We build packing lines for food and household-goods factories and need a robot palletizer for their end: a collaborative arm that stands on its own control cabinet and fills two pallets in turn. Stacking by hand injures people, and a fenced robot takes floor that our customers lack. The station must arrive wired, with its gripper. The operator stands in front; mains and air come from behind. The hall is dry, at 5 to 40 °C, with carton dust. The concrete floor may be drilled.

A stop must take torque from every axis without software. Nothing may sink, and a held carton must stay held.

The maker is a mid-sized machine builder with its own machining, fabrication and electronics assembly; suppliers cover moulding, forging, casting, extrusion, gear cutting, stamping, grinding and coating.

| Target | Limit |
|---|---|
| Volume | 120 a year |
| Cartons, carried upright | to 16 kg besides the gripper; sides from 200 mm, height 150 to 300 mm |
| Rate | 6 a minute, two shifts |
| Pallets | 1,200 × 1,000 × 144 mm, one each side, long sides pointing outward, inner ends 800 mm apart |
| Loaded height | 2,300 mm |
| Placing | within 5 mm |
| Floor space without arm | 2,050 × 1,600 mm |
| Mass | 550 kg |
| Screen and stop button | 900 to 1,400 mm above floor |
| Supply | 230 V single phase, 3.5 kW; air 6 bar, 500 l/min |
| Tool face | ISO 9409-1-50-4-M6 |
| Contact with people | ISO/TS 15066 |
| Cost to make | €28,000 |

## Design

## What the far corner of the pallet asks

The farthest small carton has its centre 400 + 1,200 − 100 = 1,500 mm out from the column and up to 415 mm along the base, so 1,556 mm from the arm's turning axis. The suction cups hang 419 mm below the wrist's pitch axis. For the lowest carton the wrist goes down to 144 + 150 + 419 = 713 mm. The last one is carried over its neighbours, so the wrist rises to 2,300 + 300 + 419 = 3,019 mm. That is a range of 2,306 mm.

I take links of 1,020 and 890 mm. The tool hangs 139 mm to one side of the turning axis, so at that radius the links span 1,550 mm outward. Stretched straight, they reach 1,116 mm above and below the shoulder.

| Choice | Option | At the brief's limits | Result |
|---|---|---|---|
| Height | Fixed column | 2 × 1,116 = 2,232 mm of 2,306 | Loses |
| | Column that lifts 600 mm | 2,832 mm | Taken |
| Base | Wide rectangle | Lies where the pallets stand | Loses |
| | T: spine 760 wide, wing behind the pallets | Fits the 800 mm gap | Taken |
| Hold on the floor | Ballast | At friction 0.3 and a mean radius of 0.7 m at most: 550 × 9.81 × 0.3 × 0.7 ≈ 1,130 N m, under the base joint's peak of 1,147 | Loses |
| | Four M12 anchors | Mass stays low | Taken |
| Air to the gripper | Through the joints | Tubes of 8 and 6 mm don't fit the wrist's 13 mm bore | Loses |
| | Hose outside | Limits turning | Taken |

A slightly longer arm would span the range on a fixed column, but it would work almost straight at both ends, where a small move of the tool asks a large one of the elbow.

The wing also carries two sensors that look at the pallets' corner blocks.

## A column that hides its own guides

The moving part is the outer tube, 200 mm square with 5 mm walls. It slides over a fixed mast of 150 × 80 × 8 that carries two size 25 rails. Raised fully, the tube's lower end is at 880 mm, still under the cabinet's rear deck at 1,020, so rails and screw always stay covered.

The base joint loads the guides most. Its peak of 1,147 N m across rails 96 mm apart gives 1,147 / 0.096 / 2 = 6.0 kN a block. The shoulder's peak can add 1,534 / 0.27 / 2 = 2.8 kN, which makes 8.8 against 26.5 kN.

A 750 W servo drives a 25 × 10 ball screw through a 2:1 belt: 2.4 × 2 × 2π / 0.010 × 0.9 = 2,700 N. Column, arm and carton weigh about 155 kg, or 1,520 N. This load turns the screw back with 1,520 × 0.010 / 2π = 2.4 N m, so the lift needs brakes. The servo has one. A second, of 5 N m, sits on the screw itself and holds if the belt parts.

## Six joints from three sizes

Each joint has a hollow strain wave reducer with a crossed roller bearing, a frameless motor, a spring brake, encoders and a drive board. Each size serves two axes, so one cap mould gives 240 caps a year.

At the shoulder, with arm and wrist straight and level and the load at the tool face, the carton alone asks 16 × 9.81 × 2.02 = 317 N m. With arm and gripper the estimate is 863. A carton that hangs upright is a little nearer and asks less.

| Axis | Needs, N m | Lasting / peak, N m |
|---|---|---|
| 1 base | About 520 to reach 120°/s in 0.6 s, for some 150 kg m² | 523 / 1,147, limited by the drive |
| 2 shoulder | 863 held | 912 / 1,534 |
| 3 elbow | 302 held | 324 / 802 |
| 4 forearm | 16 × 9.81 × 0.215 + 6 × 9.81 × 0.14 = 42 held; the base's ramp adds 16 × 3.5 × 1.91 × 0.57 = 61 | 178 / 459, limited by the drive |
| 5, 6 wrist | 16 × 9.81 × 0.075 = 12 held, carton under one module | 52 / 107 |

The elbow's size at the shoulder would fail: its peak is 802 N m. The shoulder's motor gives 9.5 × 160 × 0.6 = 912 N m. Its reducer is rated 688 at 2,000 rpm; for equal life at 800 rpm it takes 688 × (2,000 / 800)^⅓ = 934. Six cartons a minute, with two 60° swings each, average 320 rpm.

The upper arm is a 116 × 3 tube. With shoulder and base at their peaks together it sees at most √(1,534,000² + 1,147,000²) / 29,300 = 65 MPa, before the pin holes concentrate it; fatigue at these holes has to be worked out. The forearm's 94 × 2 tube has only 36 % of the bending stiffness, and placing needs stiffness.

Skin contact shapes the outside: round barrels, caps with rims rounded 5 to 9 mm, and rubber bands over the link screws.

## Holding a small carton

Two modules have 21 cups each and an ejector each. An uncovered cup leaks 10 l/min through its restrictor. A 200 mm carton centred under one module covers nine cups; the other twelve leak 120 l/min, and the ejector draws 150. The thin tube to the vacuum switch joins both modules, so the second one's open cups add some leakage, which is to be tested. Nine cups hold 9 × 42 = 378 N against 157 N of weight. As the base's ramp reaches 120°/s, the carton also pulls sideways with 16 × 1.56 × √(3.5² + 4.4²) = 140 N. At friction 0.5 that takes another 140 / 0.5 = 280 N, in all 437 N and more than the cups hold, so heavy small cartons need a slower swing with a gentler ramp, still to be worked out. The air valve is bistable, so it keeps its position when power goes.

## Processes for 120 stations

The cost aim settles the housings. The shoulder's barrel cut from solid would start as over 16 kg of aluminium. Die casting needs six dies for 120 shots each a year. Sand casting needs only patterns and core boxes.

| Pieces | Material | Process and what it asks |
|---|---|---|
| Joint housings | A356 | Sand cast, seats milled; walls 4 to 6 mm, rounded cores |
| Caps | PC-ABS | Moulded; 3 mm walls with 1° draft |
| Hubs, link hubs | 7075-T6 | Turned; strong threads for radial screws |
| Rotor shafts | C45 | Turned, drilled |
| Link tubes, fittings | 6061-T6 | Drawn and turned; bonded and pinned |
| Base | S235 | Sawn tube and laser-cut plate, welded |
| Mast, column | S355 | Sawn tube; mast front ground for the rails |
| Carriage, bearing stand | 6061-T6 | Milled |
| Cabinet | DC01, 2 mm | Laser-cut, bent, welded |
| Gripper modules | 6063-T6 | Extruded, with pads for the cups' threads |

Reducers, motors, bearings, brakes, rails, screw, servo, controller, cups and ejectors are bought.

## Cables and the stop

One cable with 48 V, control supply and data passes a drag chain and a closed duct to the arm's foot. Two power cores and a control lead run on through the hollow joints. The hose holds axes 1, 4 and 6 to half a turn each way, which still serves both pallets.

The stop button opens a two-channel safety relay. It drops the supply contactors, the joints' control supply, the lift drive's torque and the lift brakes' current. The shoulder's brake holds 10 × 160 = 1,600 N m.

## Building and reaching it again

Mast, screw and carriage are built first, then the column slides over them. The wired backplate goes on the base, and the cabinet is lowered over the column with its deck cover loose; the column sets the cover before it is clamped. Joints are built and zeroed on the bench. Each link comes off once its leads are unplugged, the hose is freed, and its band and radial screws are out. The lift's five grease nipples are reached through the cabinet door.

## Check against the brief

| Target | Verdict |
|---|---|
| 16 kg | Not shown: shoulder 912 against an estimated 863, elbow 324 against 302; the arm's parts must be weighed and the reducers' efficiency measured before release |
| 120 a year | Not shown: the processes are chosen for it, but the hours for each station have to be worked out |
| 6 a minute, two shifts | To be tested; the life of reducers, lift and twisting leads has to be worked out |
| Pallets, 2,300 mm | Met in reach; 2,557 mm at the far corner |
| 5 mm | To be tested; a full carton bends the stretched arm by an estimated 3 mm |
| Floor space | Met: 1,834 × 1,407 mm with brackets and screw heads |
| 550 kg | Estimated at 415 to 475; to be weighed |
| Screen and stop | Met: 1,040 to 1,260 mm |
| 3.5 kW | To be tested; the arm averages 48 × 25 = 1.2 kW, but full arm and lift power together exceed the limit, so the controller must stagger them, which isn't in the model yet |
| Air | Met: 2 × 200 = 400 l/min at 6 bar |
| Tool face | Met in bolt circle, threads, pilot, pin and outside, which is turned down to the standard's 63 mm over its last 14 mm |
| Contact with people | Missed at full speed |
| Held carton stays held | Missed if the air fails |
| Nothing sinks | Brakes hold: shoulder 1,600 N m against 863, elbow 4 × 120 = 480 against 302, wrist 1.2 × 100 = 120 against 12, screw 5 against 2.4; the drop before they close has to be worked out |
| Carton dust | Filters, wipers and seals are drawn; how soon filters and the cups' restrictors clog is to be tested |
| Stop, contact at lower speed, heat at 40 °C, grip on small cartons in slower swings | To be tested |
| €28,000 | Not costed; cast housings and shared joint sizes serve it, but prices and hours must be added up before release |

Weak spots, open until the controller has the limits named here (the model's drives still allow 120°/s):
- The shoulder has 6 % in hand, so the controller limits acceleration at full stretch.
- At 120°/s its motor turns 3,200 rpm, above its rated 2,600, with less torque: about 912 × 2,600 / 3,200 = 741 N m at the joint. Full stretch asks 863, so there the controller keeps the shoulder to 95°/s. Its motor then turns 2,533 rpm and has its full 912.
- The wrist can't hold a full carton out level: 16 × 9.81 × 0.57 = 89 N m against 52. A stretched swing at 120°/s pulls it with 16 × 4.4 × 1.91 × 0.57 = 77 N m, so the controller keeps such swings to 75°/s, which pulls with 16 × 1.71 × 1.91 × 0.57 = 30 N m.

## Cartons that fall, swings that strike

If the compressed air fails, a held carton drops. A support that springs shut under the carton, and opens only by air, must carry it; its mass has to fit what shoulder and elbow have in hand, and its way out between cartons has to be worked out.

The controller's limit of 75°/s for full cartons is no safety function, so I count with 120°/s, at which the stretched arm moves at 2.09 × 1.91 = 4.0 m/s. The carton's 16 kg against a chest's 40 act as 11.4 kg and, even without the arm's own mass, strike with 4.0 × √(11.4 × 25,000) = 2,135 N, where ISO/TS 15066 allows 280. Laser scanners must slow the arm to a speed proven by contact tests before anyone comes within its reach, which adds cost. Where they stand has to be worked out, since a loaded pallet hides the floor beyond it.

The model that follows has neither of these yet. Both hold up its release.

design.py (build123d, millimetres) builds the pieces and their assembly, and ends with product, the parts list, where each made piece names the folder of its shop programs. Its other words: bodies: what moves as one, the first standing still; joins: how the copies of a body hold; joints: a tree, each at 0 in the pose drawn; stops: copies that meet at the end of a range; couples: gears, screws, belts and cables; cables: drawn only; order: each copy with the way it comes from, and how far; show: about six seconds of the product at work; stands: false if it is held, hung or bolted down; mounted: what a wall, door or bench holds; yearly: how many are made in a year; spec: the ratings, loads, sizes and flows of such a product; drives: what moves each axis; tools: tool points with their payload. Part 1 of 5:

FILE: design.py
"""Cobot palletizer: a six-axis arm on a lifting column, in a control cabinet on a T-shaped base."""

from collections import defaultdict
from dataclasses import dataclass
from functools import cache
from math import copysign, cos, hypot, pi, radians, sin, sqrt, tan

from build123d import *


# ---------------------------------------------------------------- screws and fits
PITCH = {3: 0.5, 4: 0.7, 5: 0.8, 6: 1, 8: 1.25, 10: 1.5, 12: 1.75}
CLEAR = {3: 3.4, 4: 4.5, 5: 5.5, 6: 6.6, 8: 9, 10: 11, 12: 13.5}
CAP_HEAD = {3: 5.5, 4: 7, 5: 8.5, 6: 10, 8: 13, 10: 16, 12: 18}  # ISO 4762
COUNTERBORE = {3: 6, 4: 7.5, 5: 10, 6: 11, 8: 15}
SUNK_HEAD = 2.24  # ISO 10642, times the thread
G18, G18_PITCH = 9.73, 0.907  # G1/8
CLINCH_HOLE = 5.4  # for a self-clinching nut M4
DOWEL, DOWEL_L, DOWEL_TIGHT, DOWEL_SLIP = 6, 12, 5.98, 6.03
DOWEL_POTTED = 6.3  # for a second pin, which does not locate and is bedded in adhesive
DIAMOND_NOSE, DIAMOND_LAND, DIAMOND_NECK = 5.99, 1.5, (5.4, 0.8)  # a diamond pin's nose (6 g6), the width of its two lands, and the undercut behind it
BOND, SLIP, REGISTER = 0.1, 0.04, 0.12  # play on the diameter of a bonded seat, a bored pilot and a large milled one
RETAINED = 0.03  # play on the diameter of a seat that centres its piece and is set with a retaining compound
EDGE = 0.5  # lead-in of turned pieces
EDGE_BREAK = 0.4  # on the cut edges of plate and sheet that a hand meets
BOARD_T = 1.6  # thickness of a circuit board

# ---------------------------------------------------------------- base
BASE_W, BASE_L, BASE_H = 760, 1650, 140
WING_W, WING_L = 1400, 250
DECK_T = 10
RAIL_W, RAIL_H, RAIL_WALL, RAIL_R = 50, BASE_H - DECK_T, 3, 4
WING_Y = BASE_L - WING_L
CROSS_Y, BEARER_X = (520, 1065), 130  # members under the mast, close beside its bolts
CABLE_WAY_X, CABLE_WAY_D = 80, 12  # holes for the sensors' leads
WING_END_T, WING_COVER_T = 6, 2
WING_COVER_HOLES = [(u, v) for u in (-100, 100) for v in (-48, 48)]
PAD_W, PAD_T, PAD_H = 85, 20, 70
PAD_X = {"front": 335, "rear": 650}
BRACKET_W, BRACKET_T, BRACKET_H, BRACKET_OUT, ANCHOR_Y = 75, 5, 64, 72, 46
STUD_L, WASHER_T = 26, 2.5  # anchor studs M12; they go on 100 into the concrete, and only what stands above the floor is drawn
BRACKET_HOLES = [(x, z) for x in (-24, 24) for z in (22, 48)]
SENSOR_X, SENSOR_Z, SENSOR_D, SENSOR_L, SENSOR_SUNK = BASE_W / 2 + 50, RAIL_H / 2, 18, 60, 2  # pallet sensors, M18 x 1, sunk, facing a corner block (EN 13698-1)

# ---------------------------------------------------------------- cabinet
CAB_W, CAB_L, SHEET, BEND_R = 410, 1050, 2, 2
CAB_FRONT, CAB_TOP, CAB_DECK = 1005, 1280, 1020  # heights above the floor
SLOPE = 45
SLOPE_Y = CAB_TOP - CAB_FRONT
STEP_Y, STEP_BEVEL, CORNER_BEVEL = 445, 90, 18
CAB_X = CAB_W / 2
ROOF_LINE = [(0, CAB_FRONT), (SLOPE_Y, CAB_TOP), (STEP_Y, CAB_TOP), (STEP_Y, CAB_DECK + STEP_BEVEL), (STEP_Y + STEP_BEVEL, CAB_DECK), (CAB_L, CAB_DECK)]
SIDE_Y = CORNER_BEVEL + SHEET * sin(radians(45))  # where the sides meet the front's bevels
BEVEL_W, MITRE = CORNER_BEVEL * sqrt(2), tan(radians(22.5))  # a bevel's face; the slant of the seam at a 45 degree corner
DECK_X, DECK_SCREW_Y, DECK_STUD_Y = 177, 963, 590  # the cover round the column has two screws
DECK_SCREWS, DECK_STUDS = ([(x, y) for x in (-DECK_X, DECK_X)] for y in (DECK_SCREW_Y, DECK_STUD_Y))
DECK_COVER_W, DECK_COVER_Y, DECK_FLOAT = 390, (570, 1038), 7  # it shifts so far each way, for the mast's lean and the cabinet's welding
STRIP_W, STRIP_T = 26, 3  # clamp it from under the roof
WIPER_W, WIPER_T, WIPER_FREE, WIPER_PLAY = 20, 3, 5, 0.3  # its lip stands free of the steel
FOOT_FLANGE = 26
CAB_SCREWS = [(side * (CAB_X + 15), y) for side in (1, -1) for y in (45, 485, 925, 970)]
VENT, VENT_CUT, VENT_OUT, VENT_IN, VENT_SLATS = 150, 125, 12, 18, 11
FRONT_VENT_Z, SIDE_VENT = 262, (251, 1004)
FAN, FAN_T, FAN_HOLES = 120, 25, 105
ISOLATOR_Z, ISOLATOR_PLATE, ISOLATOR_HOLES = 705, 60, 36
LAMP_X, LAMP_Y = 148, 353
PANEL_HOLE, BUTTON_HOLE, GLAND_HOLE = 22.5, 19.3, 20.5
GLANDS = [(165, 215), (-165, 215), (165, 660)]  # mains, sensors and air
DECK_EARTH, SIDE_EARTH, DOOR_EARTH = (-170, 570), (160, 172), (-290, -300)  # base, cabinet and door each have their own, masked from the paint
REGULATOR = (120, 600)
DOOR_Y, DOOR_Z, DOOR_LAP, DOOR_DEEP, DOOR_GAP = (70, 770), (200, 960), 15, 16, 1  # the opening
HINGE_D, HINGE_L, HINGE_RIB, HINGE_Z = 14, 80, 2, (320, 840)
LOCK_Y, LOCK_Z = DOOR_Y[1] - 24, sum(DOOR_Z) / 2
SEAL_W, SEAL_H, SEAL_IN = 10, 21, 2  # the door's sponge seal, free, and its distance from the opening
DOG, DOG_Y, DOG_PLAY = (32, 20, 6), 150, 2  # keeps the shut door from being lifted off its pins
BEZEL_W, BEZEL_L, BEZEL_T, BEZEL_R, BEZEL_S = 365, 350, 14, 25, 203  # BEZEL_S: its middle, up the slope
SCREEN_W, SCREEN_L, SCREEN_Y = 315, 235, 22
SCREEN_SCREWS = [(x, SCREEN_Y + y) for x in (-110, 110) for y in (-125, 125)]
BEZEL_SCREWS = [(x, y) for x in (-172, 172) for y in (-140, 0, 140)]
BUTTON_Y, STOP_X, BUTTON_X, SOCKET_X = -138, -108, (-54, 0, 54), 108
BUTTON_WALL, BUTTON_POCKET = 4, (260, 42)  # 22 mm operators clamp panels of 1 to 6
NOTCH_W, NOTCH_L, NOTCH_REACH = 3.2, 7, 24.1  # key notch to IEC 60947-5-1
NOTCHES = [(x, BUTTON_Y + NOTCH_REACH - (PANEL_HOLE + NOTCH_L) / 2) for x in (STOP_X, SOCKET_X)]
PLATE_X, PLATE_Y, PLATE_TOP, PLATE_T, PLATE_FOOT = 150, (60, 590), 900, 3, 45  # backplate
PLATE_SIDE, PLATE_TOE, PLATE_LIPS_Y = 47, 32, (105, 500)  # its side flanges, their feet, and the reach of its lower and upper flange
PLATE_SCREWS = [(PLATE_X - 26, y) for y in (125, 300, 475)] + [(PLATE_X + 34, y) for y in (PLATE_Y[0] - 18, PLATE_Y[1] + 18)]
# Units on the backplate: middle y and z, width, height, depth
UNITS = {"Controller": (285, 345, 420, 190, 150), "Bus supply": (235, 565, 280, 127, 84), "Lift drive": (440, 570, 70, 170, 170), "Brake shunt": (535, 570, 60, 170, 40)}
DIN_Y, DIN_Z, DIN_L, DIN_SCREWS = 325, 790, 480, (-225, 0, 225)  # EN 60715 rail, 35 x 7.5
# Units on the rail: middle y, width, height, depth
MODULES = {"Breaker": ([110], 36, 85, 70), "Contactor": ([152, 199], 45, 78, 86), "Safety relay": ([248], 45, 100, 112), "Release relay": ([284], 22.5, 100, 112),
           "Logic supply": ([333], 63, 125, 113), "Control supply": ([393], 40, 125, 113), "Bus breaker": ([428], 18, 85, 70), "Terminal block": ([494], 104, 52, 44)}

# ---------------------------------------------------------------- lift
COLUMN, COLUMN_WALL, COLUMN_R, COLUMN_Y, COLUMN_TOP, HEAD_T = 200, 5, 8, 885, 1335, 14
STROKE = 600
COLUMN_PLUG = (-86, 1112)  # screw in the column's front
FOOT_W, FOOT_Y, FOOT_T = 230, (-365, 134), 20  # mast foot; y from the column's axis
MAST_FLANGE_Y, MAST_FLANGE_T = (-18, FOOT_Y[1]), 20  # welded to the mast, and screwed to the foot
FOOT_BOLT, FOOT_BOLT_X = 10, 97
# Through the foot into the deck; through flange and foot into the deck; through the flange into the foot
FOOT_BOLTS, MAST_BOLTS, MAST_FLANGE_BOLTS = ([(x, y) for x in (-FOOT_BOLT_X, FOOT_BOLT_X) for y in ys] for ys in ((-240, -125), (-4, 58, 120), (27, 89)))
FOOT_WINDOW = (120, 90, 20)  # under the mast: width, length, radius
MAST_W, MAST_D, MAST_WALL, MAST_R = 150, 80, 8, 12
MAST_FACE, MAST_STOCK = 9, 0.5  # its front is ground flat by so much, and carries rails, steady and switches
MAST_Y, MAST_Z, MAST_DRAIN = MAST_FACE - MAST_STOCK + MAST_D / 2, BASE_H + FOOT_T, 20
BUFFER_LOW = BUFFER_HIGH = (40, 40, 8)  # diameter, height, stud
BUFFER_AT = [(x, -63) for x in (-56, 56)]
CARRIAGE_Z, CARRIAGE_H, CHANNEL_W, CHANNEL_WEB, BRIDGE_T = 280, 354, 46, 8, 25
OVERRUN = 15  # the lower buffers can be squeezed so far before metal meets
MAST_TOP = CARRIAGE_Z + CARRIAGE_H + STROKE + BUFFER_HIGH[1]
MAST_CAP_T, MAST_CAP_Y = 10, (-85, 90)
GUIDE_X, GUIDE_L, GUIDE_W, GUIDE_H, GUIDE_PITCH = 48, 980, 23, 22, 60  # size 25 profile rail; the first is set to a straight edge, the second from the carriage
GUIDE_Z, GUIDE_HOLES = CARRIAGE_Z - OVERRUN, [GUIDE_L / 2 + GUIDE_PITCH * (k - 7.5) for k in range(16)]
BLOCK_W, BLOCK_L, BLOCK_TOP, BLOCK_HOLES, BLOCK_Z, BLOCK_PORT = 48, 84, 40, 35, (42, 312), 35  # BLOCK_PORT: the grease port in a block's top, from its middle
CARRIAGE_Y = (COLUMN_WALL - COLUMN / 2, MAST_FACE - BLOCK_TOP)
SHIM_T, SHIM_Y, SHIM_LIP, SHIM_HOLE = 1, (-88, -34), 12, 9  # one on each side of the carriage, picked from 0.3 to 2 to fill the measured tube
CARRIAGE_W, CARRIAGE_CHAMFER = COLUMN - 2 * (COLUMN_WALL + SHIM_T), 3
# The carriage is screwed to three walls of the column, which take J1's torque and the arm's weight in their own planes: 60 MPa at the rated torque, 120 at the peak.
COLUMN_SCREWS = [(x, z) for x in (-GUIDE_X, GUIDE_X) for z in range(42, 313, 54)]
SIDE_SCREWS = [(y, z) for y in (-78, -44) for z in (24, 64, 250, 290, 330)]
# A nipple for each block is sunk in the carriage, behind a hole in the column's front
GREASE_AT = [(x, z) for x in (-GUIDE_X, GUIDE_X) for z in (BLOCK_Z[0] + BLOCK_PORT, BLOCK_Z[1] - BLOCK_PORT)]
GREASE_HOLE, GREASE_WAY, NIPPLE_ROOM, NIPPLE_THREAD = 10, 5, (12, 4), 6.5
O_RING, O_RING_SEAT = (6, 1.5), (9, 1.2)  # between carriage and block: bore and cord; diameter and depth
SCREW_Y, SCREW_D, LEAD, THREAD_L, JOURNAL, PULLEY_SEAT = -63, 25, 10, 800, 20, 17  # ball screw 25 x 10
NUT_D, NUT_L, NUT_FLANGE, NUT_FLANGE_T, NUT_FLAT = 40, 85, 62, 12, 48
NUT_HOLES = [(25.5 * cos(radians(a)), 25.5 * sin(radians(a))) for a in (0, 45, 135, 180, 225, 315)]
SUPPORT_W, SUPPORT_T, SUPPORT_PILOT, SUPPORT_DEEP, SUPPORT_HOLES = 68, 22, 57, 30, 49.5  # FK20 bearing unit
THREAD_Z = CARRIAGE_Z - NUT_FLANGE_T - 6 - OVERRUN  # under the heads of the nut's M6 screws
SUPPORT_Z, LOCKNUT_H = THREAD_Z - SUPPORT_T, 11
LOCKNUT_Z = SUPPORT_Z - SUPPORT_DEEP - LOCKNUT_H
LIFT_BRAKE_D, LIFT_BRAKE_L, LIFT_BRAKE_HOLES, LIFT_BRAKE_TOP = 84, 20, 72, LOCKNUT_Z - 2  # on the ball screw itself, so that it holds without the belt
STAND_W, STAND_L, STAND_BODY, STAND_EAR = 228, 84, 154, 16  # carries bearing unit, brake and buffers
STAND_Z = (MAST_Z, CARRIAGE_Z - BUFFER_LOW[1])
STAND_SCREWS = [(x, SCREW_Y + y) for x in (-104, 104) for y in (-28, 28)]  # outside the carriage, for the driver
STEADY_W, STEADY_H, STEADY_T, STEADY_Z = 42, 50, 14, THREAD_Z + THREAD_L + 4
STEADY_SCREWS, STEADY_BACK = [(x, z) for x in (-12, 12) for z in (24, 40)], 13
BELT_PITCH, BELT_TEETH, BELT_W, PULLEY_TEETH, PULLEY_W, PULLEY_Z = 5, 134, 15, (24, 48), 20, 135  # HTD 5M
BELT_CENTRES = 244.25
BELT_WAY_W, BELT_WAY_Y = 100, (-340, -14)  # open from above, through mast foot and deck
SERVO, SERVO_L, SERVO_PILOT, SERVO_SHAFT, SERVO_HOLES = 80, 165, 70, 19, 63.6  # 750 W
SERVO_TAIL, SERVO_HEXAGON = 16, (13, 12)  # its second shaft end, for a spanner: across flats, length
SERVO_Y = SCREW_Y - BELT_CENTRES
SLED_W, SLED_L, SLED_T, SLED_TRAVEL = 152, 96, 10, 5  # the servo's plate slides so far each way, to tension the belt
SLED_SCREWS = [(x, y) for x in (-62, 62) for y in (-28, 28)]
DRAW_X, DRAW_BAR = (-46, 46), (10, 35)  # two screws draw the plate toward a bar across the foot's end
BAR_SCREWS = [(x, BASE_H + FOOT_T / 2) for x in (-100, -68, 68, 100)]
KEYS = {SERVO_SHAFT: (6, 14, 3.5), PULLEY_SEAT: (5, 16, 3)}  # DIN 6885 A, by shaft: side, length, depth in the shaft
KEY_CHAMFER = 0.3
LIMIT_Z = (CARRIAGE_Z + 14, CARRIAGE_Z + 14 + STROKE)
HEAD_BOLTS = [(x, y) for x in (-80, 80) for y in (-80, 80)]
HEAD_DOWELS = [(-50, 85), (50, 85)]
BOX_W, BOX_L, BOX_H = 190, 162, 62  # valve box
BOX_Y = -COLUMN / 2 - BOX_L
BOX_SCREWS = [(BOX_Y + 13, z) for z in (12, 52)]
TRAY_SCREWS = [(x, -92) for x in (-57, 57)]  # the box hangs on the arm plate by two ears, with screws of its own
EAR_W, EAR_T, EAR_LAP = 16, 3, 45
SWITCH_X, SWITCH_W, SWITCH_H, SWITCH_L = -8, 54, 34, 22
VALVE_SCREWS = [(-50, -205), (-50, -135)]
SPINE_W, SPINE_T, SPINE_WALL, SPINE_R, SPINE_L, SPINE_Y = 30, 20, 1.5, 3, 980, -228  # a closed duct for the cables
SPINE_SLOT = (1072, 44, 10)  # where the air tube comes out of it: z, length, width
SPINE_TIES, TIE_W, TIE_T = (1106, 1175, 1275, 1308), 4.8, 1.2
STAY_W, STAY_T, STAY_TOP = 60, 3, 385  # ties the spine's foot to the column, and stays 30 under the wipers at full stroke
CHAIN_D, CHAIN_OUT, CHAIN_SCREWS = 30, 24, [(0, 24), (0, 40)]  # drag chain, and its end brackets
CHAIN_END = 325  # its moving end, with the column down
CHAIN_START = CHAIN_END + STROKE / 2
TRAY_HOLE, TRAY_HOLE_X = 12, 27  # for the air tube

# ---------------------------------------------------------------- arm
ARM_PLATE_T, FOOT_BORE, FOOT_FLOOR, FOOT_PCD, FOOT_BAND = 15, 128, 20, 146, 42
CORNER_H, CORNER_GAP = 20, 94  # the plate's raised corners, and the room between them
FOOT_DOWEL, FOOT_EARTH, FOOT_CABLE_D, FOOT_CABLE_Z = (0, FOOT_PCD / 2), (-67, 0), 22, 40
# The arm's two connectors stand on a flat of the foot, inside the valve box
INLET_X, INLET_FLANGE, INLET_HOLES, INLET_THREAD, INLET_TAIL, INLET_PLUG_L = -10, 36, 28, 28, 16, 70
SIGNAL_X, SIGNAL_THREAD, SIGNAL_PITCH, SIGNAL_TAIL, SIGNAL_PLUG_L = 24, 16, 1.5, 15, 50  # M12, IEC 61076-2-101
SHOULDER_Z, UPPER_ARM, FOREARM = 1560, 1020, 890
SWING, RAISE, DIP = 14, 48.6, -57.6
GEAR_EFFICIENCY = 0.6  # of a strain wave reducer with its seals
WINDING_GAP = 3  # between a reducer's back and the motor's end winding
CORE_R = 2.5  # inside corners of the castings
SEAM, GASKET, GASKET_GAP, GAP = 8, 1, 0.8, 1  # slant of the caps; gasket free and fitted; joint gap
BAND_T, BAND_STRETCH, BAND_LIP = 1.5, 0.7, 0.7  # rebate for a band; how far its bore is stretched, and its lip reaches over the joint gap
UPPER_TUBE, FORE_TUBE = (116, 3), (94, 2)  # diameter, wall
CONE_L, CONE_TIP, FLARE_L, ROOT_D, ROOT_L, COLLAR_L, SPIGOT_L = 64, 128, 45, 112, 26, 17, 55
ROOT_FLOOR, ROOT_BORE, TUBE_PINS = 7, 82, (18, 38)  # the forearm socket's floor and bore; cross pins, from each end of a link's tube
HUB_INDEX = 4  # two radial screws of a hub stand so many degrees nearer its x, so that it fits one way only
END_PLATE_T, END_PLATE_PILOT, END_PLATE_SCREWS, STANDOFF, LEAD_NOTCH = 4, 2, (50, 145, -145, -50), 5, 10
GAP_PAD = (18, 40, 6)  # leads a bridge's heat into the end plate, 0.9 K/W
SOCKET_X_FACE, SOCKET_Z, SOCKET_HOLES = 86, 30, [(y, z) for y in (-26, 26) for z in (-15, 15)]  # service socket on the foot
FLANGE_PCD, FLANGE_PILOT, FLANGE_D, FLANGE_RING, FLANGE_L = 50, 31.5, 63, 94, 38  # ISO 9409-1-50-4-M6
STEM_D, STEM_L, STEM_FLANGE, STEM_FLANGE_T, STEM_FOOT, STEM_PCD = 36, 199, 66, 12, 48, 32
STEM_BORE = (20, 170)  # lightens it
STEM_BASE_D, STEM_BASE_T, STEM_BASE_BORE, STEM_BASE_PCD = 88, 7, 16, 64
STEM_TIES = (132, 144)  # above the modules
# Plugs on the drive boards: angle, distance from the edge, height with the mating plug on the large and the small board
PLUGS = {"tube bus": (62, 11, 24, 20), "side bus": (-62, 11, 24, 20), "tube data": (28, 10, 8, 8), "side data": (-28, 10, 8, 8), "wrist bus": (90, 28, 20, None),
         "motor": (180, 8.5, 18, 17), "encoder": (90, 9, 6, 6), "brake": (-90, 9, 8, 8)}
WIDE_PLUG_IN, WIDE_PLUG_PEGS = 1.5, (2.3, 19.4)  # the large board's motor plug, of twelve pins, stands so much further from the edge; its pegs, from its middle
TRUNK, CONTROL_LEAD = 12, 2.4  # the arm's cable, 3 x 4 mm2 and the control lead; that lead alone
LEAD_GAP = 0.3  # between the leads, which lie in a row
BUSH_L, BUSH_FLANGE, TONGUE_T, TONGUE_H, LEAD_TIE = 5, 1.5, 2, 8, (2.5, 1)  # the leads' bushes, and the width and thickness of their ties
BOARD_BUSH_TURN = 152  # on a board the tongue stands opposite the plugs
AIR_TUBE, SENSE_TUBE = 8, 6
HOSE_D, CLAMP_W, CLAMP_T, CLIP_OUT = 22, 20, 0.8, 42
UPPER_CLAMPS, FORE_CLAMPS = ((232, -15), (795, 92)), ((250, -80), (722, 20))  # along the link, angle of the hose clip


@dataclass(frozen=True)
class Size:
    """One size of joint. z runs along its axis toward the output, from the reducer's seat."""
    name: str
    neck: float
    barrel: float
    wall: float
    cap: float  # mean depth of the cap
    rim: float  # width of the flange under the cap
    cap_screw: int
    blend: float
    step: float  # length of the neck
    gear: tuple  # frame size, ratio; N m rated at 2000 rpm, at the peak, and permitted as a mean load at low speed
    gear_grams: tuple
    flange: tuple  # diameter, thickness, bolt circle, screw, its length, screws
    body: tuple  # diameter, depth, diameter of the nose that holds the output's seal
    output: tuple  # diameter, height, bolt circle, screws, thread, their length
    wave: tuple  # input shaft: bore, diameter, pilot, end z, bolt circle, screw, its length
    motor: tuple  # diameter, stack, end winding, stator bore, rotor bore, bare rim, slots
    motor_rating: tuple  # N m, grams of stator and rotor
    winding: str
    case: tuple  # diameter, flange thickness, seat ring of the housing
    bearing: tuple  # name, bore, diameter, width
    shaft_bore: float
    tube: tuple  # diameter, bore
    tube_bearing: tuple  # name, bore, diameter, width
    brake: tuple  # diameter, length, bolt circle, screw, its length, N m, grams
    hub: tuple  # diameter, web, radial screws, thread, their length
    board: tuple  # name, diameter, hole, circle of the standoffs
    core: float  # a power lead with its insulation

    gap = property(lambda s: s.flange[1] + s.flange[3] + 1.5)  # the middle of the joint gap
    bulge = property(lambda s: (s.barrel - s.neck) / 2)
    seat = property(lambda s: -s.case[1])
    hub_start = property(lambda s: s.gap + GAP / 2)
    hub_end = property(lambda s: s.output[1] + s.hub[1])
    hub_l = property(lambda s: s.hub_end - s.hub_start)
    stack_front = property(lambda s: -s.body[1] - WINDING_GAP - s.motor[2])
    stack_rear = property(lambda s: s.stack_front - s.motor[1])
    end_wall = property(lambda s: s.stack_rear - s.motor[2] - 5)
    case_rear = property(lambda s: s.end_wall - s.bearing[3] - 3)
    brake_rear = property(lambda s: s.case_rear - s.brake[1])
    ring_face = property(lambda s: s.brake_rear - 8)
    reader = property(lambda s: s.ring_face - 1)
    plate_face = property(lambda s: s.reader - BOARD_T)
    skirt_end = property(lambda s: s.plate_face - END_PLATE_PILOT)
    plate_back = property(lambda s: s.skirt_end - END_PLATE_T)
    drive_board = property(lambda s: s.plate_back - STANDOFF)
    tube_bearing_rear = property(lambda s: s.plate_face - 0.5 - s.tube_bearing[3])
    slim = property(lambda s: min(s.motor[0] / 2 + 4, s.case[0] / 2 - 1))  # the case's radius behind the reducer
    skirt = property(lambda s: s.brake[0] + 1)  # its bore round the brake
    lead_hole = property(lambda s: round(2.3 * s.core))
    lead_z = property(lambda s: s.end_wall + s.lead_hole / 2 + 0.5)
    flats = property(lambda s: round(0.6 * s.bearing[1] + 0.4 * s.shaft_bore, 1))  # across the rotor shaft, in the brake's hub
    flange_holes = property(lambda s: ring(s.flange[2] / 2, s.flange[5]))
    plate_holes = property(lambda s: [ring(s.slim - 3, 1, a)[0] for a in END_PLATE_SCREWS])
    reader_holes = property(lambda s: ring(s.bearing[1] / 2 + 12, 3, 60))
    output_dowel = property(lambda s: (-s.output[2] / 2, 0))
    cap_holes = property(lambda s: ring(s.barrel / 2 - s.cap_screw - 3.5, 4, 45))


LARGE_BOARD, SMALL_BOARD = ("Large", 112, 34, 90), ("Small", 76, 14, 56)
LARGE = Size("Large", 188, 206, 6, 46, 16, 4, 8, 24, (50, 160, 688, 1534, 1096), (7570, 1740, 800), (180, 15, 171, 5, 30, 30), (156, 49, 142), (122, 30, 92, 14, 8, 20), (46, 55, 64, -60, 55, 4, 12),
             (135, 35, 6, 108, 93, 2.8, 24), (9.5, 1400, 630), "parallel winding, 59 A, 2600 rpm", (160, 5, 14), ("6809", 45, 58, 7), 39, (37, 32), ("6707", 35, 44, 5),
             (130, 16, 118, 4, 25, 10, 1020), (172, 8, 12, 6, 16), LARGE_BOARD, 3.8)
MEDIUM = Size("Medium", 156, 170, 4.5, 33, 15, 4, 6, 14, (40, 120, 382, 802, 586), (4230, 850, 440), (148, 12, 140, 4, 25, 24), (127, 39, 115), (97, 25, 66, 10, 8, 20), (36, 44, 54, -47.5, 45, 4, 12),
              (105, 25, 6, 80, 67, 2.5, 24), (4.5, 780, 290), "parallel winding, 39 A, 3600 rpm", (131, 4, 11), ("6807", 35, 47, 7), 29, (27, 22), ("6705", 25, 32, 4),
              (95, 16, 85, 4, 25, 4, 480), (142, 7, 10, 5, 12), LARGE_BOARD, 3.8)
SMALL = Size("Small", 104, 112, 4, 18, 12, 3, 4, 12, (20, 100, 52, 107, 64), (938, 276, 120), (95, 8, 84, 3, 16, 12), (74, 25.5, 74), (62, 19, 46, 8, 4, 12), (21, 26, 35, -31.5, 28.5, 3, 10),
             (70, 18, 5, 51, 40, 2, 18), (1.25, 270, 112), "8.2 A, 2400 rpm", (78, 3, 8), ("6704", 20, 27, 4), 17, (16, 13), ("6702", 15, 21, 4),
             (63, 13, 55, 3, 20, 1.2, 180), (95, 6, 8, 4, 8), SMALL_BOARD, 2.1)
SHAFT_RECESS = 16  # width of the ring that is cut out of the large rotor shaft, under the rotor
LEAD_FLAT = 2  # on the small motor case, so that its leads pass the housing's seat ring


@dataclass(frozen=True)
class Socket:
    """The end of a link, which takes a hub as a branch does and so comes off from outside"""
    neck: float
    hub: tuple  # diameter, web, radial screws, thread, their length
    hub_l: float

    floor = property(lambda s: GAP + s.hub_l)


@dataclass(frozen=True)
class Housing:
    """A T housing: its barrel takes a joint, its branch (along +x) the next joint's hub or the hub of a link."""
    name: str
    size: Size
    drop: float  # joint gap to the branch's axis
    length: float  # joint gap to the top of the cap
    branch: float
    reach: float  # barrel's axis to the branch's end
    bolts: tuple = ()  # for a link's hub: circle, screw, its length, pilot, end wall
    socket: Socket = None

    axis = property(lambda h: h.size.gap - h.drop)
    seam = property(lambda h: h.size.gap - h.length + h.size.cap)


SHOULDER = Housing("Shoulder", LARGE, 96, 230, LARGE.neck, 112)
UPPER_ROOT = Housing("Arm root", LARGE, 78, 216, 152, 114, (80, 8, 20, 56, 12), Socket(152, (136, 8, 16, 6, 16), 16))
ELBOW = Housing("Elbow", MEDIUM, 94, 192, 140, 87, (80, 8, 20, 56, 12), Socket(140, (126, 8, 12, 5, 12), 14))
ROLL = Housing("Forearm roll", MEDIUM, 86, 194, MEDIUM.neck, 97)
WRIST = Housing("Wrist", SMALL, 68, 148, 96, 58, (58, 5, 16, 44, 9), Socket(FORE_TUBE[0], (85, 8, 8, 4, 8), 12))
HAND = Housing("Tool", SMALL, 75, 158, SMALL.neck, 71)
HOUSINGS = (SHOULDER, UPPER_ROOT, ELBOW, ROLL, WRIST, HAND)
FOOT_H = SHOULDER_Z - SHOULDER.drop - GAP / 2 - COLUMN_TOP - ARM_PLATE_T
UPPER_TUBE_Z = (UPPER_ROOT.reach + CONE_L, UPPER_ARM - ELBOW.reach - FLARE_L)
ROOT_Z = MEDIUM.hub_end + ROOT_FLOOR
FORE_TUBE_Z = (ROOT_Z + ROOT_L, ROLL.axis + FOREARM - WRIST.reach - COLLAR_L)

# ---------------------------------------------------------------- gripper
GRIP_PLATE = (280, 190, 6)
MODULE_W, MODULE_H, MODULE_L, MODULE_X = 130, 50, 274, 75
MODULE_WALL, MODULE_PAD, MODULE_CORNER = 2.5, (16, 6), 12  # a pad under each row of cups
MODULE_MOUTH = (104, 38)  # the gaskets' window
MODULE_GROOVE = (8, 4)  # along each side: width, depth
MODULE_SCREWS = [(x, y) for x in (-58, 58) for y in (-85, 85)]
END_SCREWS = [(x, z) for x in (-58, 58) for z in (7, 43)]
FRONT_CAP_T, REAR_CAP_T = 8, 18
CUP_D, CUP_H, CUP_HEX, CUP_ROW = 40, 44, 5, 42
CUPS = [(CUP_ROW * i, 41 * k) for i in (-1, 0, 1) for k in range(-3, 4)]
EJECTOR, EJECTOR_Z, AIR_X, SENSE_X, EXHAUST_X, EJECTOR_SCREWS = (72, 100, 20), 24, -12, -44, 10, (-29, 29)

UP, DOWN = (Align.CENTER, Align.CENTER, Align.MIN), (Align.CENTER, Align.CENTER, Align.MAX)


# ================================================================ features
def ring(radius, count, start=0):
    return [(radius * cos(radians(start + 360 * k / count)), radius * sin(radians(start + 360 * k / count))) for k in range(count)]


def square(side):
    return [(x * side / 2, y * side / 2) for x in (-1, 1) for y in (-1, 1)]


def on(plane, points):
    """Places on a face whose normal points out of the metal."""
    return [plane.location * Pos(*p) for p in points]


def level(z, down=False):
    return Plane((0, 0, z), x_dir=(1, 0, 0), z_dir=(0, 0, -1 if down else 1))


def front(y):
    """A face that looks toward -y; its points are (x, z)."""
    return Plane.XZ.offset(-y)


def under(z, points):
    """Places (x, y) on a face that looks down."""
    return on(level(z, True), [(x, -y) for x, y in points])


def radial(radius, z, count, start=0):
    return [Rot(0, 0, start + 360 * k / count) * Pos(radius, 0, z) * Rot(0, 90, 0) for k in range(count)]


def drill(places, d, depth):
    with Locations(*places):
        Cylinder(d / 2, depth, align=DOWN, mode=Mode.SUBTRACT)


def tap(places, d, engaged):
    """A blind thread for a screw that goes in so far, with its core hole."""
    drill(places, d, engaged + 1.6 * PITCH[d])
    drill(places, d - PITCH[d], engaged + 3.3 * PITCH[d])


def countersink(places, d, depth):
    drill(places, CLEAR[d], depth)
    with Locations(*places):
        Cone(CLEAR[d] / 2, SUNK_HEAD * d / 2, (SUNK_HEAD * d - CLEAR[d]) / 2, align=DOWN, mode=Mode.SUBTRACT)


def block(x, y, z, mode=Mode.ADD):
    """A box between two values on each axis."""
    with Locations((sum(x) / 2, sum(y) / 2, sum(z) / 2)):
        Box(abs(x[1] - x[0]), abs(y[1] - y[0]), abs(z[1] - z[0]), mode=mode)


def disc(d, z0, z1, at=(0, 0), mode=Mode.ADD):
    with Locations((*at, min(z0, z1))):
        Cylinder(d / 2, abs(z1 - z0), align=UP, mode=mode)


def turn_at(points, k):
    """Positive where the outline turns left."""
    (ax, ay), (bx, by), (cx, cy) = (points[i % len(points)][:2] for i in (k - 1, k, k + 1))
    return ((bx - ax) * (cy - by) - (by - ay) * (cx - bx)) / hypot(bx - ax, by - ay) / hypot(cx - bx, cy - by)


def outline(points, plane=Plane.XY, edge=0):
    """A face through (u, v) or (u, v, corner radius); edge breaks its square outer corners."""
    sense = 1 if sum(a[0] * b[1] - a[1] * b[0] for a, b in zip(points, [*points[1:], points[0]])) > 0 else -1
    with BuildSketch() as sketch:
        Polygon(*[p[:2] for p in points[::sense]], align=None)
        for k, p in enumerate(points):
            corner = sketch.vertices().sort_by_distance((*p[:2], 0))[0]
            if len(p) > 2 and p[2]:
                fillet(corner, p[2])
            elif edge and len(p) == 2 and p[0] and sense * turn_at(points, k) > 0.9:
                chamfer(corner, edge)
    return plane * sketch.sketch


def half_section(points, edge=EDGE):
    """Half of a turned piece, as (radius, z)."""
    return outline(points, Plane.XZ, edge)


def strip(points, t, radius, plane):
    """The section of a bent sheet: points trace one face, and the metal lies to their left."""
    ways = [(Vector(b) - Vector(a)).normalized() for a, b in zip(points, points[1:])]
    lefts = [Vector(-w.Y, w.X) for w in ways]
    near, far = [], []
    for k, p in enumerate(points):
        a, b = lefts[max(k - 1, 0)], lefts[min(k, len(lefts) - 1)]
        q = Vector(p) + (a + b) * (t / (1 + a.dot(b)))
        radii = (0, 0) if k in (0, len(points) - 1) else (radius + t, radius) if turn_at(points, k) > 0 else (radius, radius + t)
        near.append((*p, radii[0]))
        far.append((q.X, q.Y, radii[1]))
    return outline(near + far[::-1], plane)


def window(plane, at, size, radius, depth):
    with BuildSketch(plane) as cut:
        with Locations(at):
            RectangleRounded(*size, radius)
    extrude(cut.sketch, -depth, mode=Mode.SUBTRACT)


def face_in(part, plane):
    return max((f for f in part.faces().filter_by(plane) if abs(plane.to_local_coords(f.center()).Z) < 0.01), key=lambda f: f.area)


def widest_window(face):
    return max(face.inner_wires(), key=lambda wire: wire.length).edges()


def dressed(blank, *planes):
    """A cut plate whose outline and large windows are broken on the faces in these planes."""
    with BuildPart() as plate:
        add(blank)
        rims = [wire for plane in planes for wire in face_in(plate, plane).wires() if wire.length > 400]
        chamfer([edge for wire in rims for edge in wire.edges()], EDGE_BREAK)
    return plate.part


def box_section(w, h, wall, radius):
    with BuildSketch() as section:
        RectangleRounded(w, h, radius)
        RectangleRounded(w - 2 * wall, h - 2 * wall, radius - wall, mode=Mode.SUBTRACT)
    return section.sketch


@cache
def make_tube(d, wall, length):
    with BuildPart() as tube:
        with BuildSketch():
            Circle(d / 2)
            Circle(d / 2 - wall, mode=Mode.SUBTRACT)
        extrude(amount=length)
    return tube.part


# ================================================================ base
@cache
def make_base_tube(length, mitres=(0, 0)):
    """A length of base tube along z, RAIL_W along x; a mitre cuts the +x side back."""
    with BuildPart() as tube:
        extrude(box_section(RAIL_W, RAIL_H, RAIL_WALL, RAIL_R), length)
        if mitres[0]:
            split(bisect_by=Plane((0, 0, RAIL_W / 2), z_dir=(-1, 0, 1)))
        if mitres[1]:
            split(bisect_by=Plane((0, 0, length - RAIL_W / 2), z_dir=(-1, 0, -1)))
    return tube.part


def make_front_rail():
    return make_base_tube(BASE_W, (1, 1))


def make_side_rail():
    return make_base_tube(WING_Y, (1, 0))


def pierced_tube(length, spots):
    """With holes across it for the sensors' leads, so far from its middle."""
    with BuildPart() as tube:
        add(make_base_tube(length))
        drill(on(Plane.YZ.offset(RAIL_W / 2), [(SENSOR_Z - RAIL_H / 2, length / 2 + x) for x in spots]), CABLE_WAY_D, RAIL_W)
    return tube.part


@cache
def make_cross_member():
    return pierced_tube(BASE_W - 2 * RAIL_W, (-CABLE_WAY_X, CABLE_WAY_X))


def make_mast_bearer():
    return make_base_tube(CROSS_Y[1] - CROSS_Y[0] - RAIL_W)


@cache
def make_wing_rib():
    return pierced_tube(WING_L - 2 * RAIL_W, [0])


WING_RAIL_L = WING_W - 2 * (WING_END_T + WING_COVER_T)


def make_rear_rail():
    return make_base_tube(WING_RAIL_L)


@cache
def make_sensor_rail():
    with BuildPart() as rail:
        add(pierced_tube(WING_RAIL_L, (-CABLE_WAY_X, CABLE_WAY_X)))
        spots = [(SENSOR_Z - RAIL_H / 2, WING_RAIL_L / 2 + x) for x in (-SENSOR_X, SENSOR_X)]
        drill(on(Plane.YZ.offset(RAIL_W / 2), spots), SENSOR_D + 1, RAIL_WALL)
        drill(on(Plane.YZ.offset(RAIL_WALL - RAIL_W / 2), spots), SENSOR_D, RAIL_WALL)  # M18 x 1, in the inner wall
    return rail.part


@cache
def spine_deck_blank():
    with BuildPart() as deck:
        block((-BASE_W / 2, BASE_W / 2), (0, WING_Y), (0, DECK_T))
        top = level(DECK_T)
        window(top, (0, COLUMN_Y + sum(BELT_WAY_Y) / 2), (BELT_WAY_W, BELT_WAY_Y[1] - BELT_WAY_Y[0]), 20, DECK_T)  # for the belt
        window(top, (-40, 285), (250, 390), 20, DECK_T)  # cable bay
        drill(on(top, [(x, COLUMN_Y + y) for x, y in FOOT_BOLTS + MAST_BOLTS]), FOOT_BOLT, DECK_T)
        drill(on(top, [*CAB_SCREWS, DECK_EARTH]), 6, DECK_T)
        drill(on(top, PLATE_SCREWS), 8, DECK_T)
    return deck.part


@cache
def make_spine_deck():
    return dressed(spine_deck_blank(), level(0), level(DECK_T))


@cache
def wing_deck_blank():
    with BuildPart() as deck:
        block((-WING_W / 2, WING_W / 2), (0, WING_L), (0, DECK_T))
    return deck.part


@cache
def make_wing_deck():
    return dressed(wing_deck_blank(), level(0), level(DECK_T))


@cache
def make_wing_end():
    with BuildPart() as end:
        Box(WING_L, RAIL_H, WING_END_T, align=UP)
        window(level(WING_END_T), (0, 0), (130, 90), 10, WING_END_T)  # hand hole
        drill(on(level(WING_END_T), WING_COVER_HOLES), 6, WING_END_T)
    return end.part


@cache
def make_wing_cover():
    with BuildPart() as cover:
        with BuildSketch():
            RectangleRounded(WING_L - 4, RAIL_H - 4, 3)
        extrude(amount=WING_COVER_T)
        drill(on(level(WING_COVER_T), WING_COVER_HOLES), CLEAR[6], WING_COVER_T)
    return cover.part


@cache
def make_anchor_pad():
    with BuildPart() as pad:
        block((-PAD_W / 2, PAD_W / 2), (-PAD_T, 0), (0, PAD_H))
        drill(on(front(-PAD_T), BRACKET_HOLES), 10, PAD_T)
    return pad.part


@cache
def make_anchor_bracket():
    with BuildPart() as bracket:
        extrude(strip([(-BRACKET_OUT, 0), (0, 0), (0, BRACKET_H)], BRACKET_T, BRACKET_T, Plane.YZ), BRACKET_W / 2, both=True)
        fillet(bracket.edges().filter_by(Axis.Z).group_by(Axis.Y)[0] + bracket.edges().filter_by(Axis.Y).group_by(Axis.Z)[-1], 10)
        drill(on(front(-BRACKET_T), BRACKET_HOLES), CLEAR[10], BRACKET_T)
        drill(on(level(BRACKET_T), [(0, -ANCHOR_Y)]), 14, BRACKET_T)
    return bracket.part


# ================================================================ cabinet
SLOPE_PLANE = Plane((0, BEZEL_S * cos(radians(SLOPE)), CAB_FRONT + BEZEL_S * sin(radians(SLOPE))), x_dir=(1, 0, 0), z_dir=(0, -sin(radians(SLOPE)), cos(radians(SLOPE))))


def cabinet_side(side):
    line = [(side * CAB_X, CAB_TOP), (side * CAB_X, BASE_H + SHEET), (side * (CAB_X + FOOT_FLANGE), BASE_H + SHEET)]
    shape = [(SIDE_Y, BASE_H), (SIDE_Y, CAB_FRONT - SIDE_Y * MITRE), (SLOPE_Y + SIDE_Y * sqrt(2), CAB_TOP), (*ROOF_LINE[2], BEND_R + SHEET), (*ROOF_LINE[3], BEND_R), (*ROOF_LINE[4], BEND_R), ROOF_LINE[5], (CAB_L, BASE_H)]
    with BuildPart() as wall:
        extrude(strip(line[::-side], SHEET, BEND_R, Plane.XZ), CAB_L, dir=(0, 1, 0))
        extrude(outline(shape, Plane.YZ), CAB_W, both=True, mode=Mode.INTERSECT)
        drill(on(level(BASE_H + SHEET), [p for p in CAB_SCREWS if p[0] * side > 0]), 7, SHEET)
    return wall.part


def dressed_side(blank, side):
    """Broken along the edges that are the cabinet's corners and the foot's rim, and on both faces of the door's opening."""
    with BuildPart() as wall:
        add(blank)
        outer, inner = (face_in(wall, Plane.YZ.offset(side * x)) for x in (CAB_X, CAB_X - SHEET))
        corners = outer.outer_wire().edges().sort_by(Axis.Z)[1:]
        rim = face_in(wall, level(BASE_H + SHEET)).outer_wire().edges().sort_by(Axis.X)[-1 if side > 0 else 0]
        chamfer([*corners, rim, *(widest_window(outer) + widest_window(inner) if side < 0 else [])], EDGE_BREAK)
    return wall.part


@cache
def right_side_blank():
    with BuildPart() as wall:
        add(cabinet_side(1))
        window(Plane.YZ.offset(CAB_X), SIDE_VENT, (VENT_CUT, VENT_CUT), 2, SHEET)
        drill(on(Plane.YZ.offset(CAB_X), [(COLUMN_Y + SPINE_Y, CHAIN_START + z) for _, z in CHAIN_SCREWS]), 5, SHEET)  # flush studs for the drag chain
    return wall.part


@cache
def make_right_side():
    return dressed_side(right_side_blank(), 1)


@cache
def left_side_blank():
    with BuildPart() as wall:
        add(cabinet_side(-1))
        window(Plane.YZ.offset(SHEET - CAB_X), (sum(DOOR_Y) / 2, sum(DOOR_Z) / 2), (DOOR_Y[1] - DOOR_Y[0], DOOR_Z[1] - DOOR_Z[0]), 10, SHEET)  # door opening
        drill(on(Plane.YZ.offset(SHEET - CAB_X), [SIDE_EARTH]), 6, SHEET)
    return wall.part


@cache
def make_left_side():
    return dressed_side(left_side_blank(), -1)

@cache
def make_cabinet_front():
    flat = CAB_X - CORNER_BEVEL
    with BuildPart() as wall:
        extrude(strip([(-CAB_X, CORNER_BEVEL), (-flat, 0), (flat, 0), (CAB_X, CORNER_BEVEL)], SHEET, BEND_R, level(BASE_H)), CAB_FRONT + SHEET - BASE_H, dir=(0, 0, 1))
        for side in (-1, 1):  # the bevels are mitred to those of the slope
            face = Plane((side * flat, 0, CAB_FRONT), x_dir=(side, 1, 0), z_dir=(1, -side, 0))
            extrude(outline([(3, SHEET), (BEVEL_W + 1, SHEET), (BEVEL_W + 1, -CORNER_BEVEL * MITRE - 1.2)], face), 2 * SHEET, both=True, mode=Mode.SUBTRACT)
        window(front(0), (0, FRONT_VENT_Z), (VENT_CUT, VENT_CUT), 2, SHEET)
        drill(on(front(0), [(0, ISOLATOR_Z)]), 12, SHEET)
        drill(on(front(0), [(x, ISOLATOR_Z + z) for x, z in square(ISOLATOR_HOLES)]), CLEAR[4], SHEET)
    return wall.part


@cache
def make_cabinet_roof():
    inner, flat, bend = CAB_X - SHEET, CAB_X - CORNER_BEVEL, (BEND_R + SHEET) * MITRE
    up, length, start = SLOPE_PLANE.y_dir, SLOPE_Y / cos(radians(SLOPE)), 5
    with BuildPart() as bevel:  # along the slope's right edge
        across = Plane(Vector(0, 0, CAB_FRONT) + up * start, x_dir=(1, 0, 0), z_dir=-up)
        extrude(strip([(CAB_X, -CORNER_BEVEL), (flat, 0), (flat - 2 * bend, 0)], SHEET, BEND_R, across), length - bend - 1 - start, dir=up)
        slant = (Vector(1, 0, 0) - SLOPE_PLANE.z_dir).normalized()
        face = Plane((flat, 0, CAB_FRONT), x_dir=slant, z_dir=slant.cross(up))
        extrude(outline([(3, length - bend - 1), (BEVEL_W, length - bend - 1), (BEVEL_W, length + CORNER_BEVEL - 1.5), (3, length + 0.5)], face), SHEET, dir=-face.z_dir)
        extrude(outline([(3, start), (BEVEL_W + 1, start), (BEVEL_W + 1, CORNER_BEVEL * MITRE + 0.8)], face), 2 * SHEET, both=True, mode=Mode.SUBTRACT)
    with BuildPart() as roof:
        extrude(strip([*ROOF_LINE[:0:-1], (SHEET, CAB_FRONT + SHEET)], SHEET, BEND_R, Plane.YZ), inner, both=True)
        for side in (-1, 1):  # room for the bevels, which run out in the top's corners
            room = [(side * (flat - bend), 0), (side * CAB_X, 0), (side * CAB_X, SLOPE_Y + BEVEL_W + 3), (side * (flat - bend), SLOPE_Y + bend + 0.5)]
            extrude(outline(room, level(CAB_TOP)), SLOPE_Y, dir=(0, 0, -1), mode=Mode.SUBTRACT)
        add(bevel.part)
        mirror(bevel.part, Plane.YZ)
        window(SLOPE_PLANE, (0, 1), (SCREEN_W + 11, 318), 8, SHEET)  # behind the bezel
        drill(on(SLOPE_PLANE, BEZEL_SCREWS), CLEAR[4], SHEET)
        drill(on(level(CAB_TOP), [(-LAMP_X, LAMP_Y), (LAMP_X, LAMP_Y)]), PANEL_HOLE, SHEET)
        room, near, far = 2 * (WIPER_W + DECK_FLOAT + 3), COLUMN_Y + SPINE_Y - SPINE_T / 2, COLUMN_Y + COLUMN / 2
        window(level(CAB_DECK), (0, (near + far) / 2), (COLUMN + room, far - near + room), 15, SHEET)  # under the cover
        drill(on(level(CAB_DECK), DECK_SCREWS + DECK_STUDS), 4 + 2 * DECK_FLOAT, SHEET)
    return roof.part


@cache
def deck_cover_blank():
    """Lies on the roof and carries both wipers; it finds its place on the column before it is clamped"""
    with BuildPart() as cover:
        with BuildSketch():
            with Locations((0, sum(DECK_COVER_Y) / 2)):
                RectangleRounded(DECK_COVER_W, DECK_COVER_Y[1] - DECK_COVER_Y[0], 10)
        extrude(amount=SHEET)
        top = level(SHEET)
        for y, w, h, radius in ((0, COLUMN, COLUMN, COLUMN_R), (SPINE_Y, SPINE_W, SPINE_T, SPINE_R)):
            window(top, (0, COLUMN_Y + y), (w + 2 * WIPER_FREE, h + 2 * WIPER_FREE), radius + WIPER_FREE, SHEET)
        drill(on(top, DECK_SCREWS), CLEAR[4], SHEET)
        drill(on(top, DECK_STUDS), 4, SHEET)
    return cover.part


@cache
def make_deck_cover():
    return dressed(deck_cover_blank(), level(SHEET))


@cache
def make_clamp_strip():
    """Bridges the roof's wide holes, from a stud of the cover to one of its screws"""
    with BuildPart() as bar:
        with BuildSketch():
            with Locations((0, (DECK_STUD_Y + DECK_SCREW_Y) / 2)):
                RectangleRounded(STRIP_W, DECK_SCREW_Y - DECK_STUD_Y + 2 * STRIP_W, 5)
        extrude(amount=STRIP_T)
        drill(on(level(STRIP_T), [(0, DECK_STUD_Y)]), CLEAR[4], STRIP_T)
        drill(on(level(STRIP_T), [(0, DECK_SCREW_Y)]), CLINCH_HOLE, STRIP_T)
    return bar.part


@cache
def make_cabinet_rear():
    with BuildPart() as wall:
        block((SHEET - CAB_X, CAB_X - SHEET), (CAB_L - SHEET, CAB_L), (BASE_H, CAB_DECK - SHEET))
        face = front(CAB_L - SHEET)
        drill(on(face, GLANDS), GLAND_HOLE, SHEET)
        drill(on(face, [(REGULATOR[0] + x, REGULATOR[1]) for x in (-14, 14)]), CLEAR[5], SHEET)
    return wall.part


DOOR_SIZE = (DOOR_Y[1] - DOOR_Y[0] + 2 * DOOR_LAP, DOOR_Z[1] - DOOR_Z[0] + 2 * DOOR_LAP)


@cache
def make_door():
    """A shallow pan, its outer face on z = 0"""
    (w, h), bend = (v / 2 for v in DOOR_SIZE), BEND_R + SHEET
    with BuildPart() as door:
        extrude(strip([(-w, DOOR_DEEP), (-w, 0), (w, 0), (w, DOOR_DEEP)], SHEET, BEND_R, Plane.XZ), h - bend - 1, both=True)
        extrude(strip([(-h, DOOR_DEEP), (-h, 0), (h, 0), (h, DOOR_DEEP)], SHEET, BEND_R, Plane.YZ), w - bend - 1, both=True)
        drill(on(level(SHEET), [(LOCK_Y - sum(DOOR_Y) / 2, 0)]), BUTTON_HOLE, SHEET)
        drill(on(level(SHEET), [DOOR_EARTH]), 6, SHEET)
    return door.part


@cache
def make_door_dog():
    """Stands on the door's inside, and reaches in under the opening's upper edge"""
    with BuildPart() as dog:
        Box(*DOG, align=(Align.MIN, Align.CENTER, Align.MAX))
    return dog.part


def unit_ears(name):
    """Screw holes of a unit on the backplate, about its middle."""
    width, height = UNITS[name][2:4]
    return [(u * (width / 2 - 12), v * (height / 2 + 9)) for u in (-1, 1) for v in (-1, 1)]


@cache
def make_backplate():
    """Carries the electrics: a channel that stands on the feet of its side flanges"""
    bend, edge, (near, far) = 2 * PLATE_T + 1, PLATE_X + PLATE_SIDE, PLATE_Y
    lips = [(PLATE_X - PLATE_FOOT, BASE_H), (PLATE_X + PLATE_T, BASE_H), (PLATE_X + PLATE_T, PLATE_TOP), (PLATE_X + 25, PLATE_TOP)]
    feet = [[(near - PLATE_TOE, BASE_H), (near + PLATE_T, BASE_H), (near + PLATE_T, BASE_H + 2 * bend)], [(far - PLATE_T, BASE_H + 2 * bend), (far - PLATE_T, BASE_H), (far + PLATE_TOE, BASE_H)]]
    with BuildPart() as plate:
        extrude(strip([(edge, far), (PLATE_X, far), (PLATE_X, near), (edge, near)], PLATE_T, PLATE_T, level(BASE_H + bend)), PLATE_TOP - BASE_H - 2 * bend, dir=(0, 0, 1))
        extrude(strip(lips, PLATE_T, PLATE_T, front(PLATE_LIPS_Y[0])), PLATE_LIPS_Y[1] - PLATE_LIPS_Y[0], dir=(0, 1, 0))
        for foot in feet:
            extrude(strip(foot, PLATE_T, PLATE_T, Plane.YZ.offset(edge)), 26, dir=(-1, 0, 0))
        drill(on(level(BASE_H + PLATE_T), PLATE_SCREWS), CLEAR[8], PLATE_T)
        spots = [(UNITS[name][0] + u, UNITS[name][1] + v) for name in UNITS for u, v in unit_ears(name)] + [(DIN_Y + u, DIN_Z) for u in DIN_SCREWS]
        drill(on(Plane.YZ.offset(PLATE_X + PLATE_T), spots), 5, PLATE_T)
    return plate.part


@cache
def make_bezel():
    with BuildPart() as bezel:
        with BuildSketch():
            RectangleRounded(BEZEL_W, BEZEL_L, BEZEL_R)
        extrude(amount=BEZEL_T)
        chamfer(bezel.faces().sort_by(Axis.Z)[-1].edges(), 2)
        top = level(BEZEL_T)
        window(top, (0, SCREEN_Y), (SCREEN_W + 1, SCREEN_L + 1), 6, BEZEL_T)
        chamfer(widest_window(face_in(bezel, top)) + face_in(bezel, level(0)).outer_wire().edges(), EDGE_BREAK)
        drill(on(top, [(STOP_X, BUTTON_Y), (SOCKET_X, BUTTON_Y)]), PANEL_HOLE, BEZEL_T)
        drill(on(top, [(x, BUTTON_Y) for x in BUTTON_X]), BUTTON_HOLE, BEZEL_T)
        window(level(0, True), (0, -BUTTON_Y), BUTTON_POCKET, 9, BEZEL_T - BUTTON_WALL)
        with BuildSketch(top):  # key notches
            with Locations(*NOTCHES):
                SlotOverall(NOTCH_L, NOTCH_W, rotation=90)
        extrude(amount=-BUTTON_WALL, mode=Mode.SUBTRACT)
        tap(under(0, BEZEL_SCREWS + SCREEN_SCREWS), 4, 8)
    return bezel.part


@cache
def wiper(w, h, radius):
    """Rubber lip under the deck's cover, round a section that slides through it"""
    with BuildPart() as lip:
        with BuildSketch():
            RectangleRounded(w + 2 * WIPER_W, h + 2 * WIPER_W, radius + 12)
            RectangleRounded(w + 2 * WIPER_PLAY, h + 2 * WIPER_PLAY, radius + WIPER_PLAY, mode=Mode.SUBTRACT)
        extrude(amount=WIPER_T)
    return lip.part


def make_wiper():
    return wiper(COLUMN, COLUMN, COLUMN_R)


def make_spine_wiper():
    return wiper(SPINE_W, SPINE_T, SPINE_R)


# ================================================================ lift: x and y from the column's axis, z from the floor
@cache
def make_mast_foot():
    """Faced on both sides and never welded: mast, bearing stand and servo stand on one plane"""
    with BuildPart() as foot:
        block((-FOOT_W / 2, FOOT_W / 2), FOOT_Y, (BASE_H, MAST_Z))
        top = level(MAST_Z)
        drill(on(top, FOOT_BOLTS + MAST_BOLTS), CLEAR[FOOT_BOLT], FOOT_T)
        drill(on(top, MAST_FLANGE_BOLTS), FOOT_BOLT, FOOT_T)
        window(top, (0, FOOT_Y[0]), (BELT_WAY_W, 2 * (BELT_WAY_Y[1] - FOOT_Y[0])), 20, FOOT_T)
        window(top, (0, sum(MAST_FLANGE_Y) / 2), FOOT_WINDOW[:2], FOOT_WINDOW[2], FOOT_T)
        drill(on(top, STAND_SCREWS + [(x, SERVO_Y + y) for x, y in SLED_SCREWS]), 8, FOOT_T)
        tap(on(front(FOOT_Y[0]), BAR_SCREWS), 6, 10)
    return foot.part


@cache
def make_mast_flange():
    """Its underside is cut square to the mast's ground face after welding"""
    with BuildPart() as flange:
        block((-FOOT_W / 2, FOOT_W / 2), MAST_FLANGE_Y, (MAST_Z, MAST_Z + MAST_FLANGE_T))
        top = level(MAST_Z + MAST_FLANGE_T)
        drill(on(top, MAST_BOLTS + MAST_FLANGE_BOLTS), CLEAR[FOOT_BOLT], MAST_FLANGE_T)
        drill(on(top, [(0, MAST_Y)]), MAST_DRAIN, MAST_FLANGE_T)  # drain and vent of the mast
    return flange.part


@cache
def make_tension_bar():
    with BuildPart() as bar:
        block((-FOOT_W / 2, FOOT_W / 2), (FOOT_Y[0] - DRAW_BAR[0], FOOT_Y[0]), (BASE_H + 1, BASE_H + 1 + DRAW_BAR[1]))
        face = front(FOOT_Y[0] - DRAW_BAR[0])
        drill(on(face, [(x, MAST_Z + SLED_T / 2) for x in DRAW_X]), CLEAR[5], DRAW_BAR[0])
        drill(on(face, BAR_SCREWS), CLEAR[6], DRAW_BAR[0])
    return bar.part


@cache
def make_bearing_stand():
    """It has no pilot: with the carriage down the ball nut sets it, and its screws are tightened there"""
    low, top = STAND_Z
    slot, tunnel = SUPPORT_W / 2 + 1, BELT_WAY_W / 2
    half = [(tunnel, LIFT_BRAKE_TOP), (tunnel, low), (STAND_W / 2, low), (STAND_W / 2, low + STAND_EAR), (STAND_BODY / 2, low + STAND_EAR), (STAND_BODY / 2, top), (slot, top), (slot, SUPPORT_Z)]
    with BuildPart() as stand:
        extrude(outline(half + [(-x, z) for x, z in half[::-1]], front(SCREW_Y)), STAND_L / 2, both=True)
        seat = level(SUPPORT_Z)
        drill(on(seat, [(0, SCREW_Y)]), SUPPORT_PILOT + SLIP, SUPPORT_Z - LIFT_BRAKE_TOP)  # FK20
        tap(on(seat, [(x, SCREW_Y + y) for x, y in square(SUPPORT_HOLES)]), 6, 13)
        tap(on(level(top), BUFFER_AT), BUFFER_LOW[2], 10)
        tap(under(LIFT_BRAKE_TOP, [(x, SCREW_Y + y) for x, y in ring(LIFT_BRAKE_HOLES / 2, 3)]), 4, 10)
        drill(on(level(low + STAND_EAR), STAND_SCREWS), CLEAR[8] + 1, STAND_EAR)
    return stand.part


@cache
def make_servo_plate():
    """Slides on the mast's foot"""
    with BuildPart() as plate:
        with BuildSketch():
            RectangleRounded(SLED_W, SLED_L, 10)
            Circle(SERVO_PILOT / 2 + 0.2, mode=Mode.SUBTRACT)
            with Locations(*SLED_SCREWS):
                SlotCenterToCenter(2 * SLED_TRAVEL, CLEAR[8], rotation=90, mode=Mode.SUBTRACT)
        extrude(amount=SLED_T)
        drill(on(level(SLED_T), square(SERVO_HOLES)), 6, SLED_T)
        tap(on(front(-SLED_L / 2), [(x, SLED_T / 2) for x in DRAW_X]), 5, 11 + SLED_TRAVEL)
    return plate.part
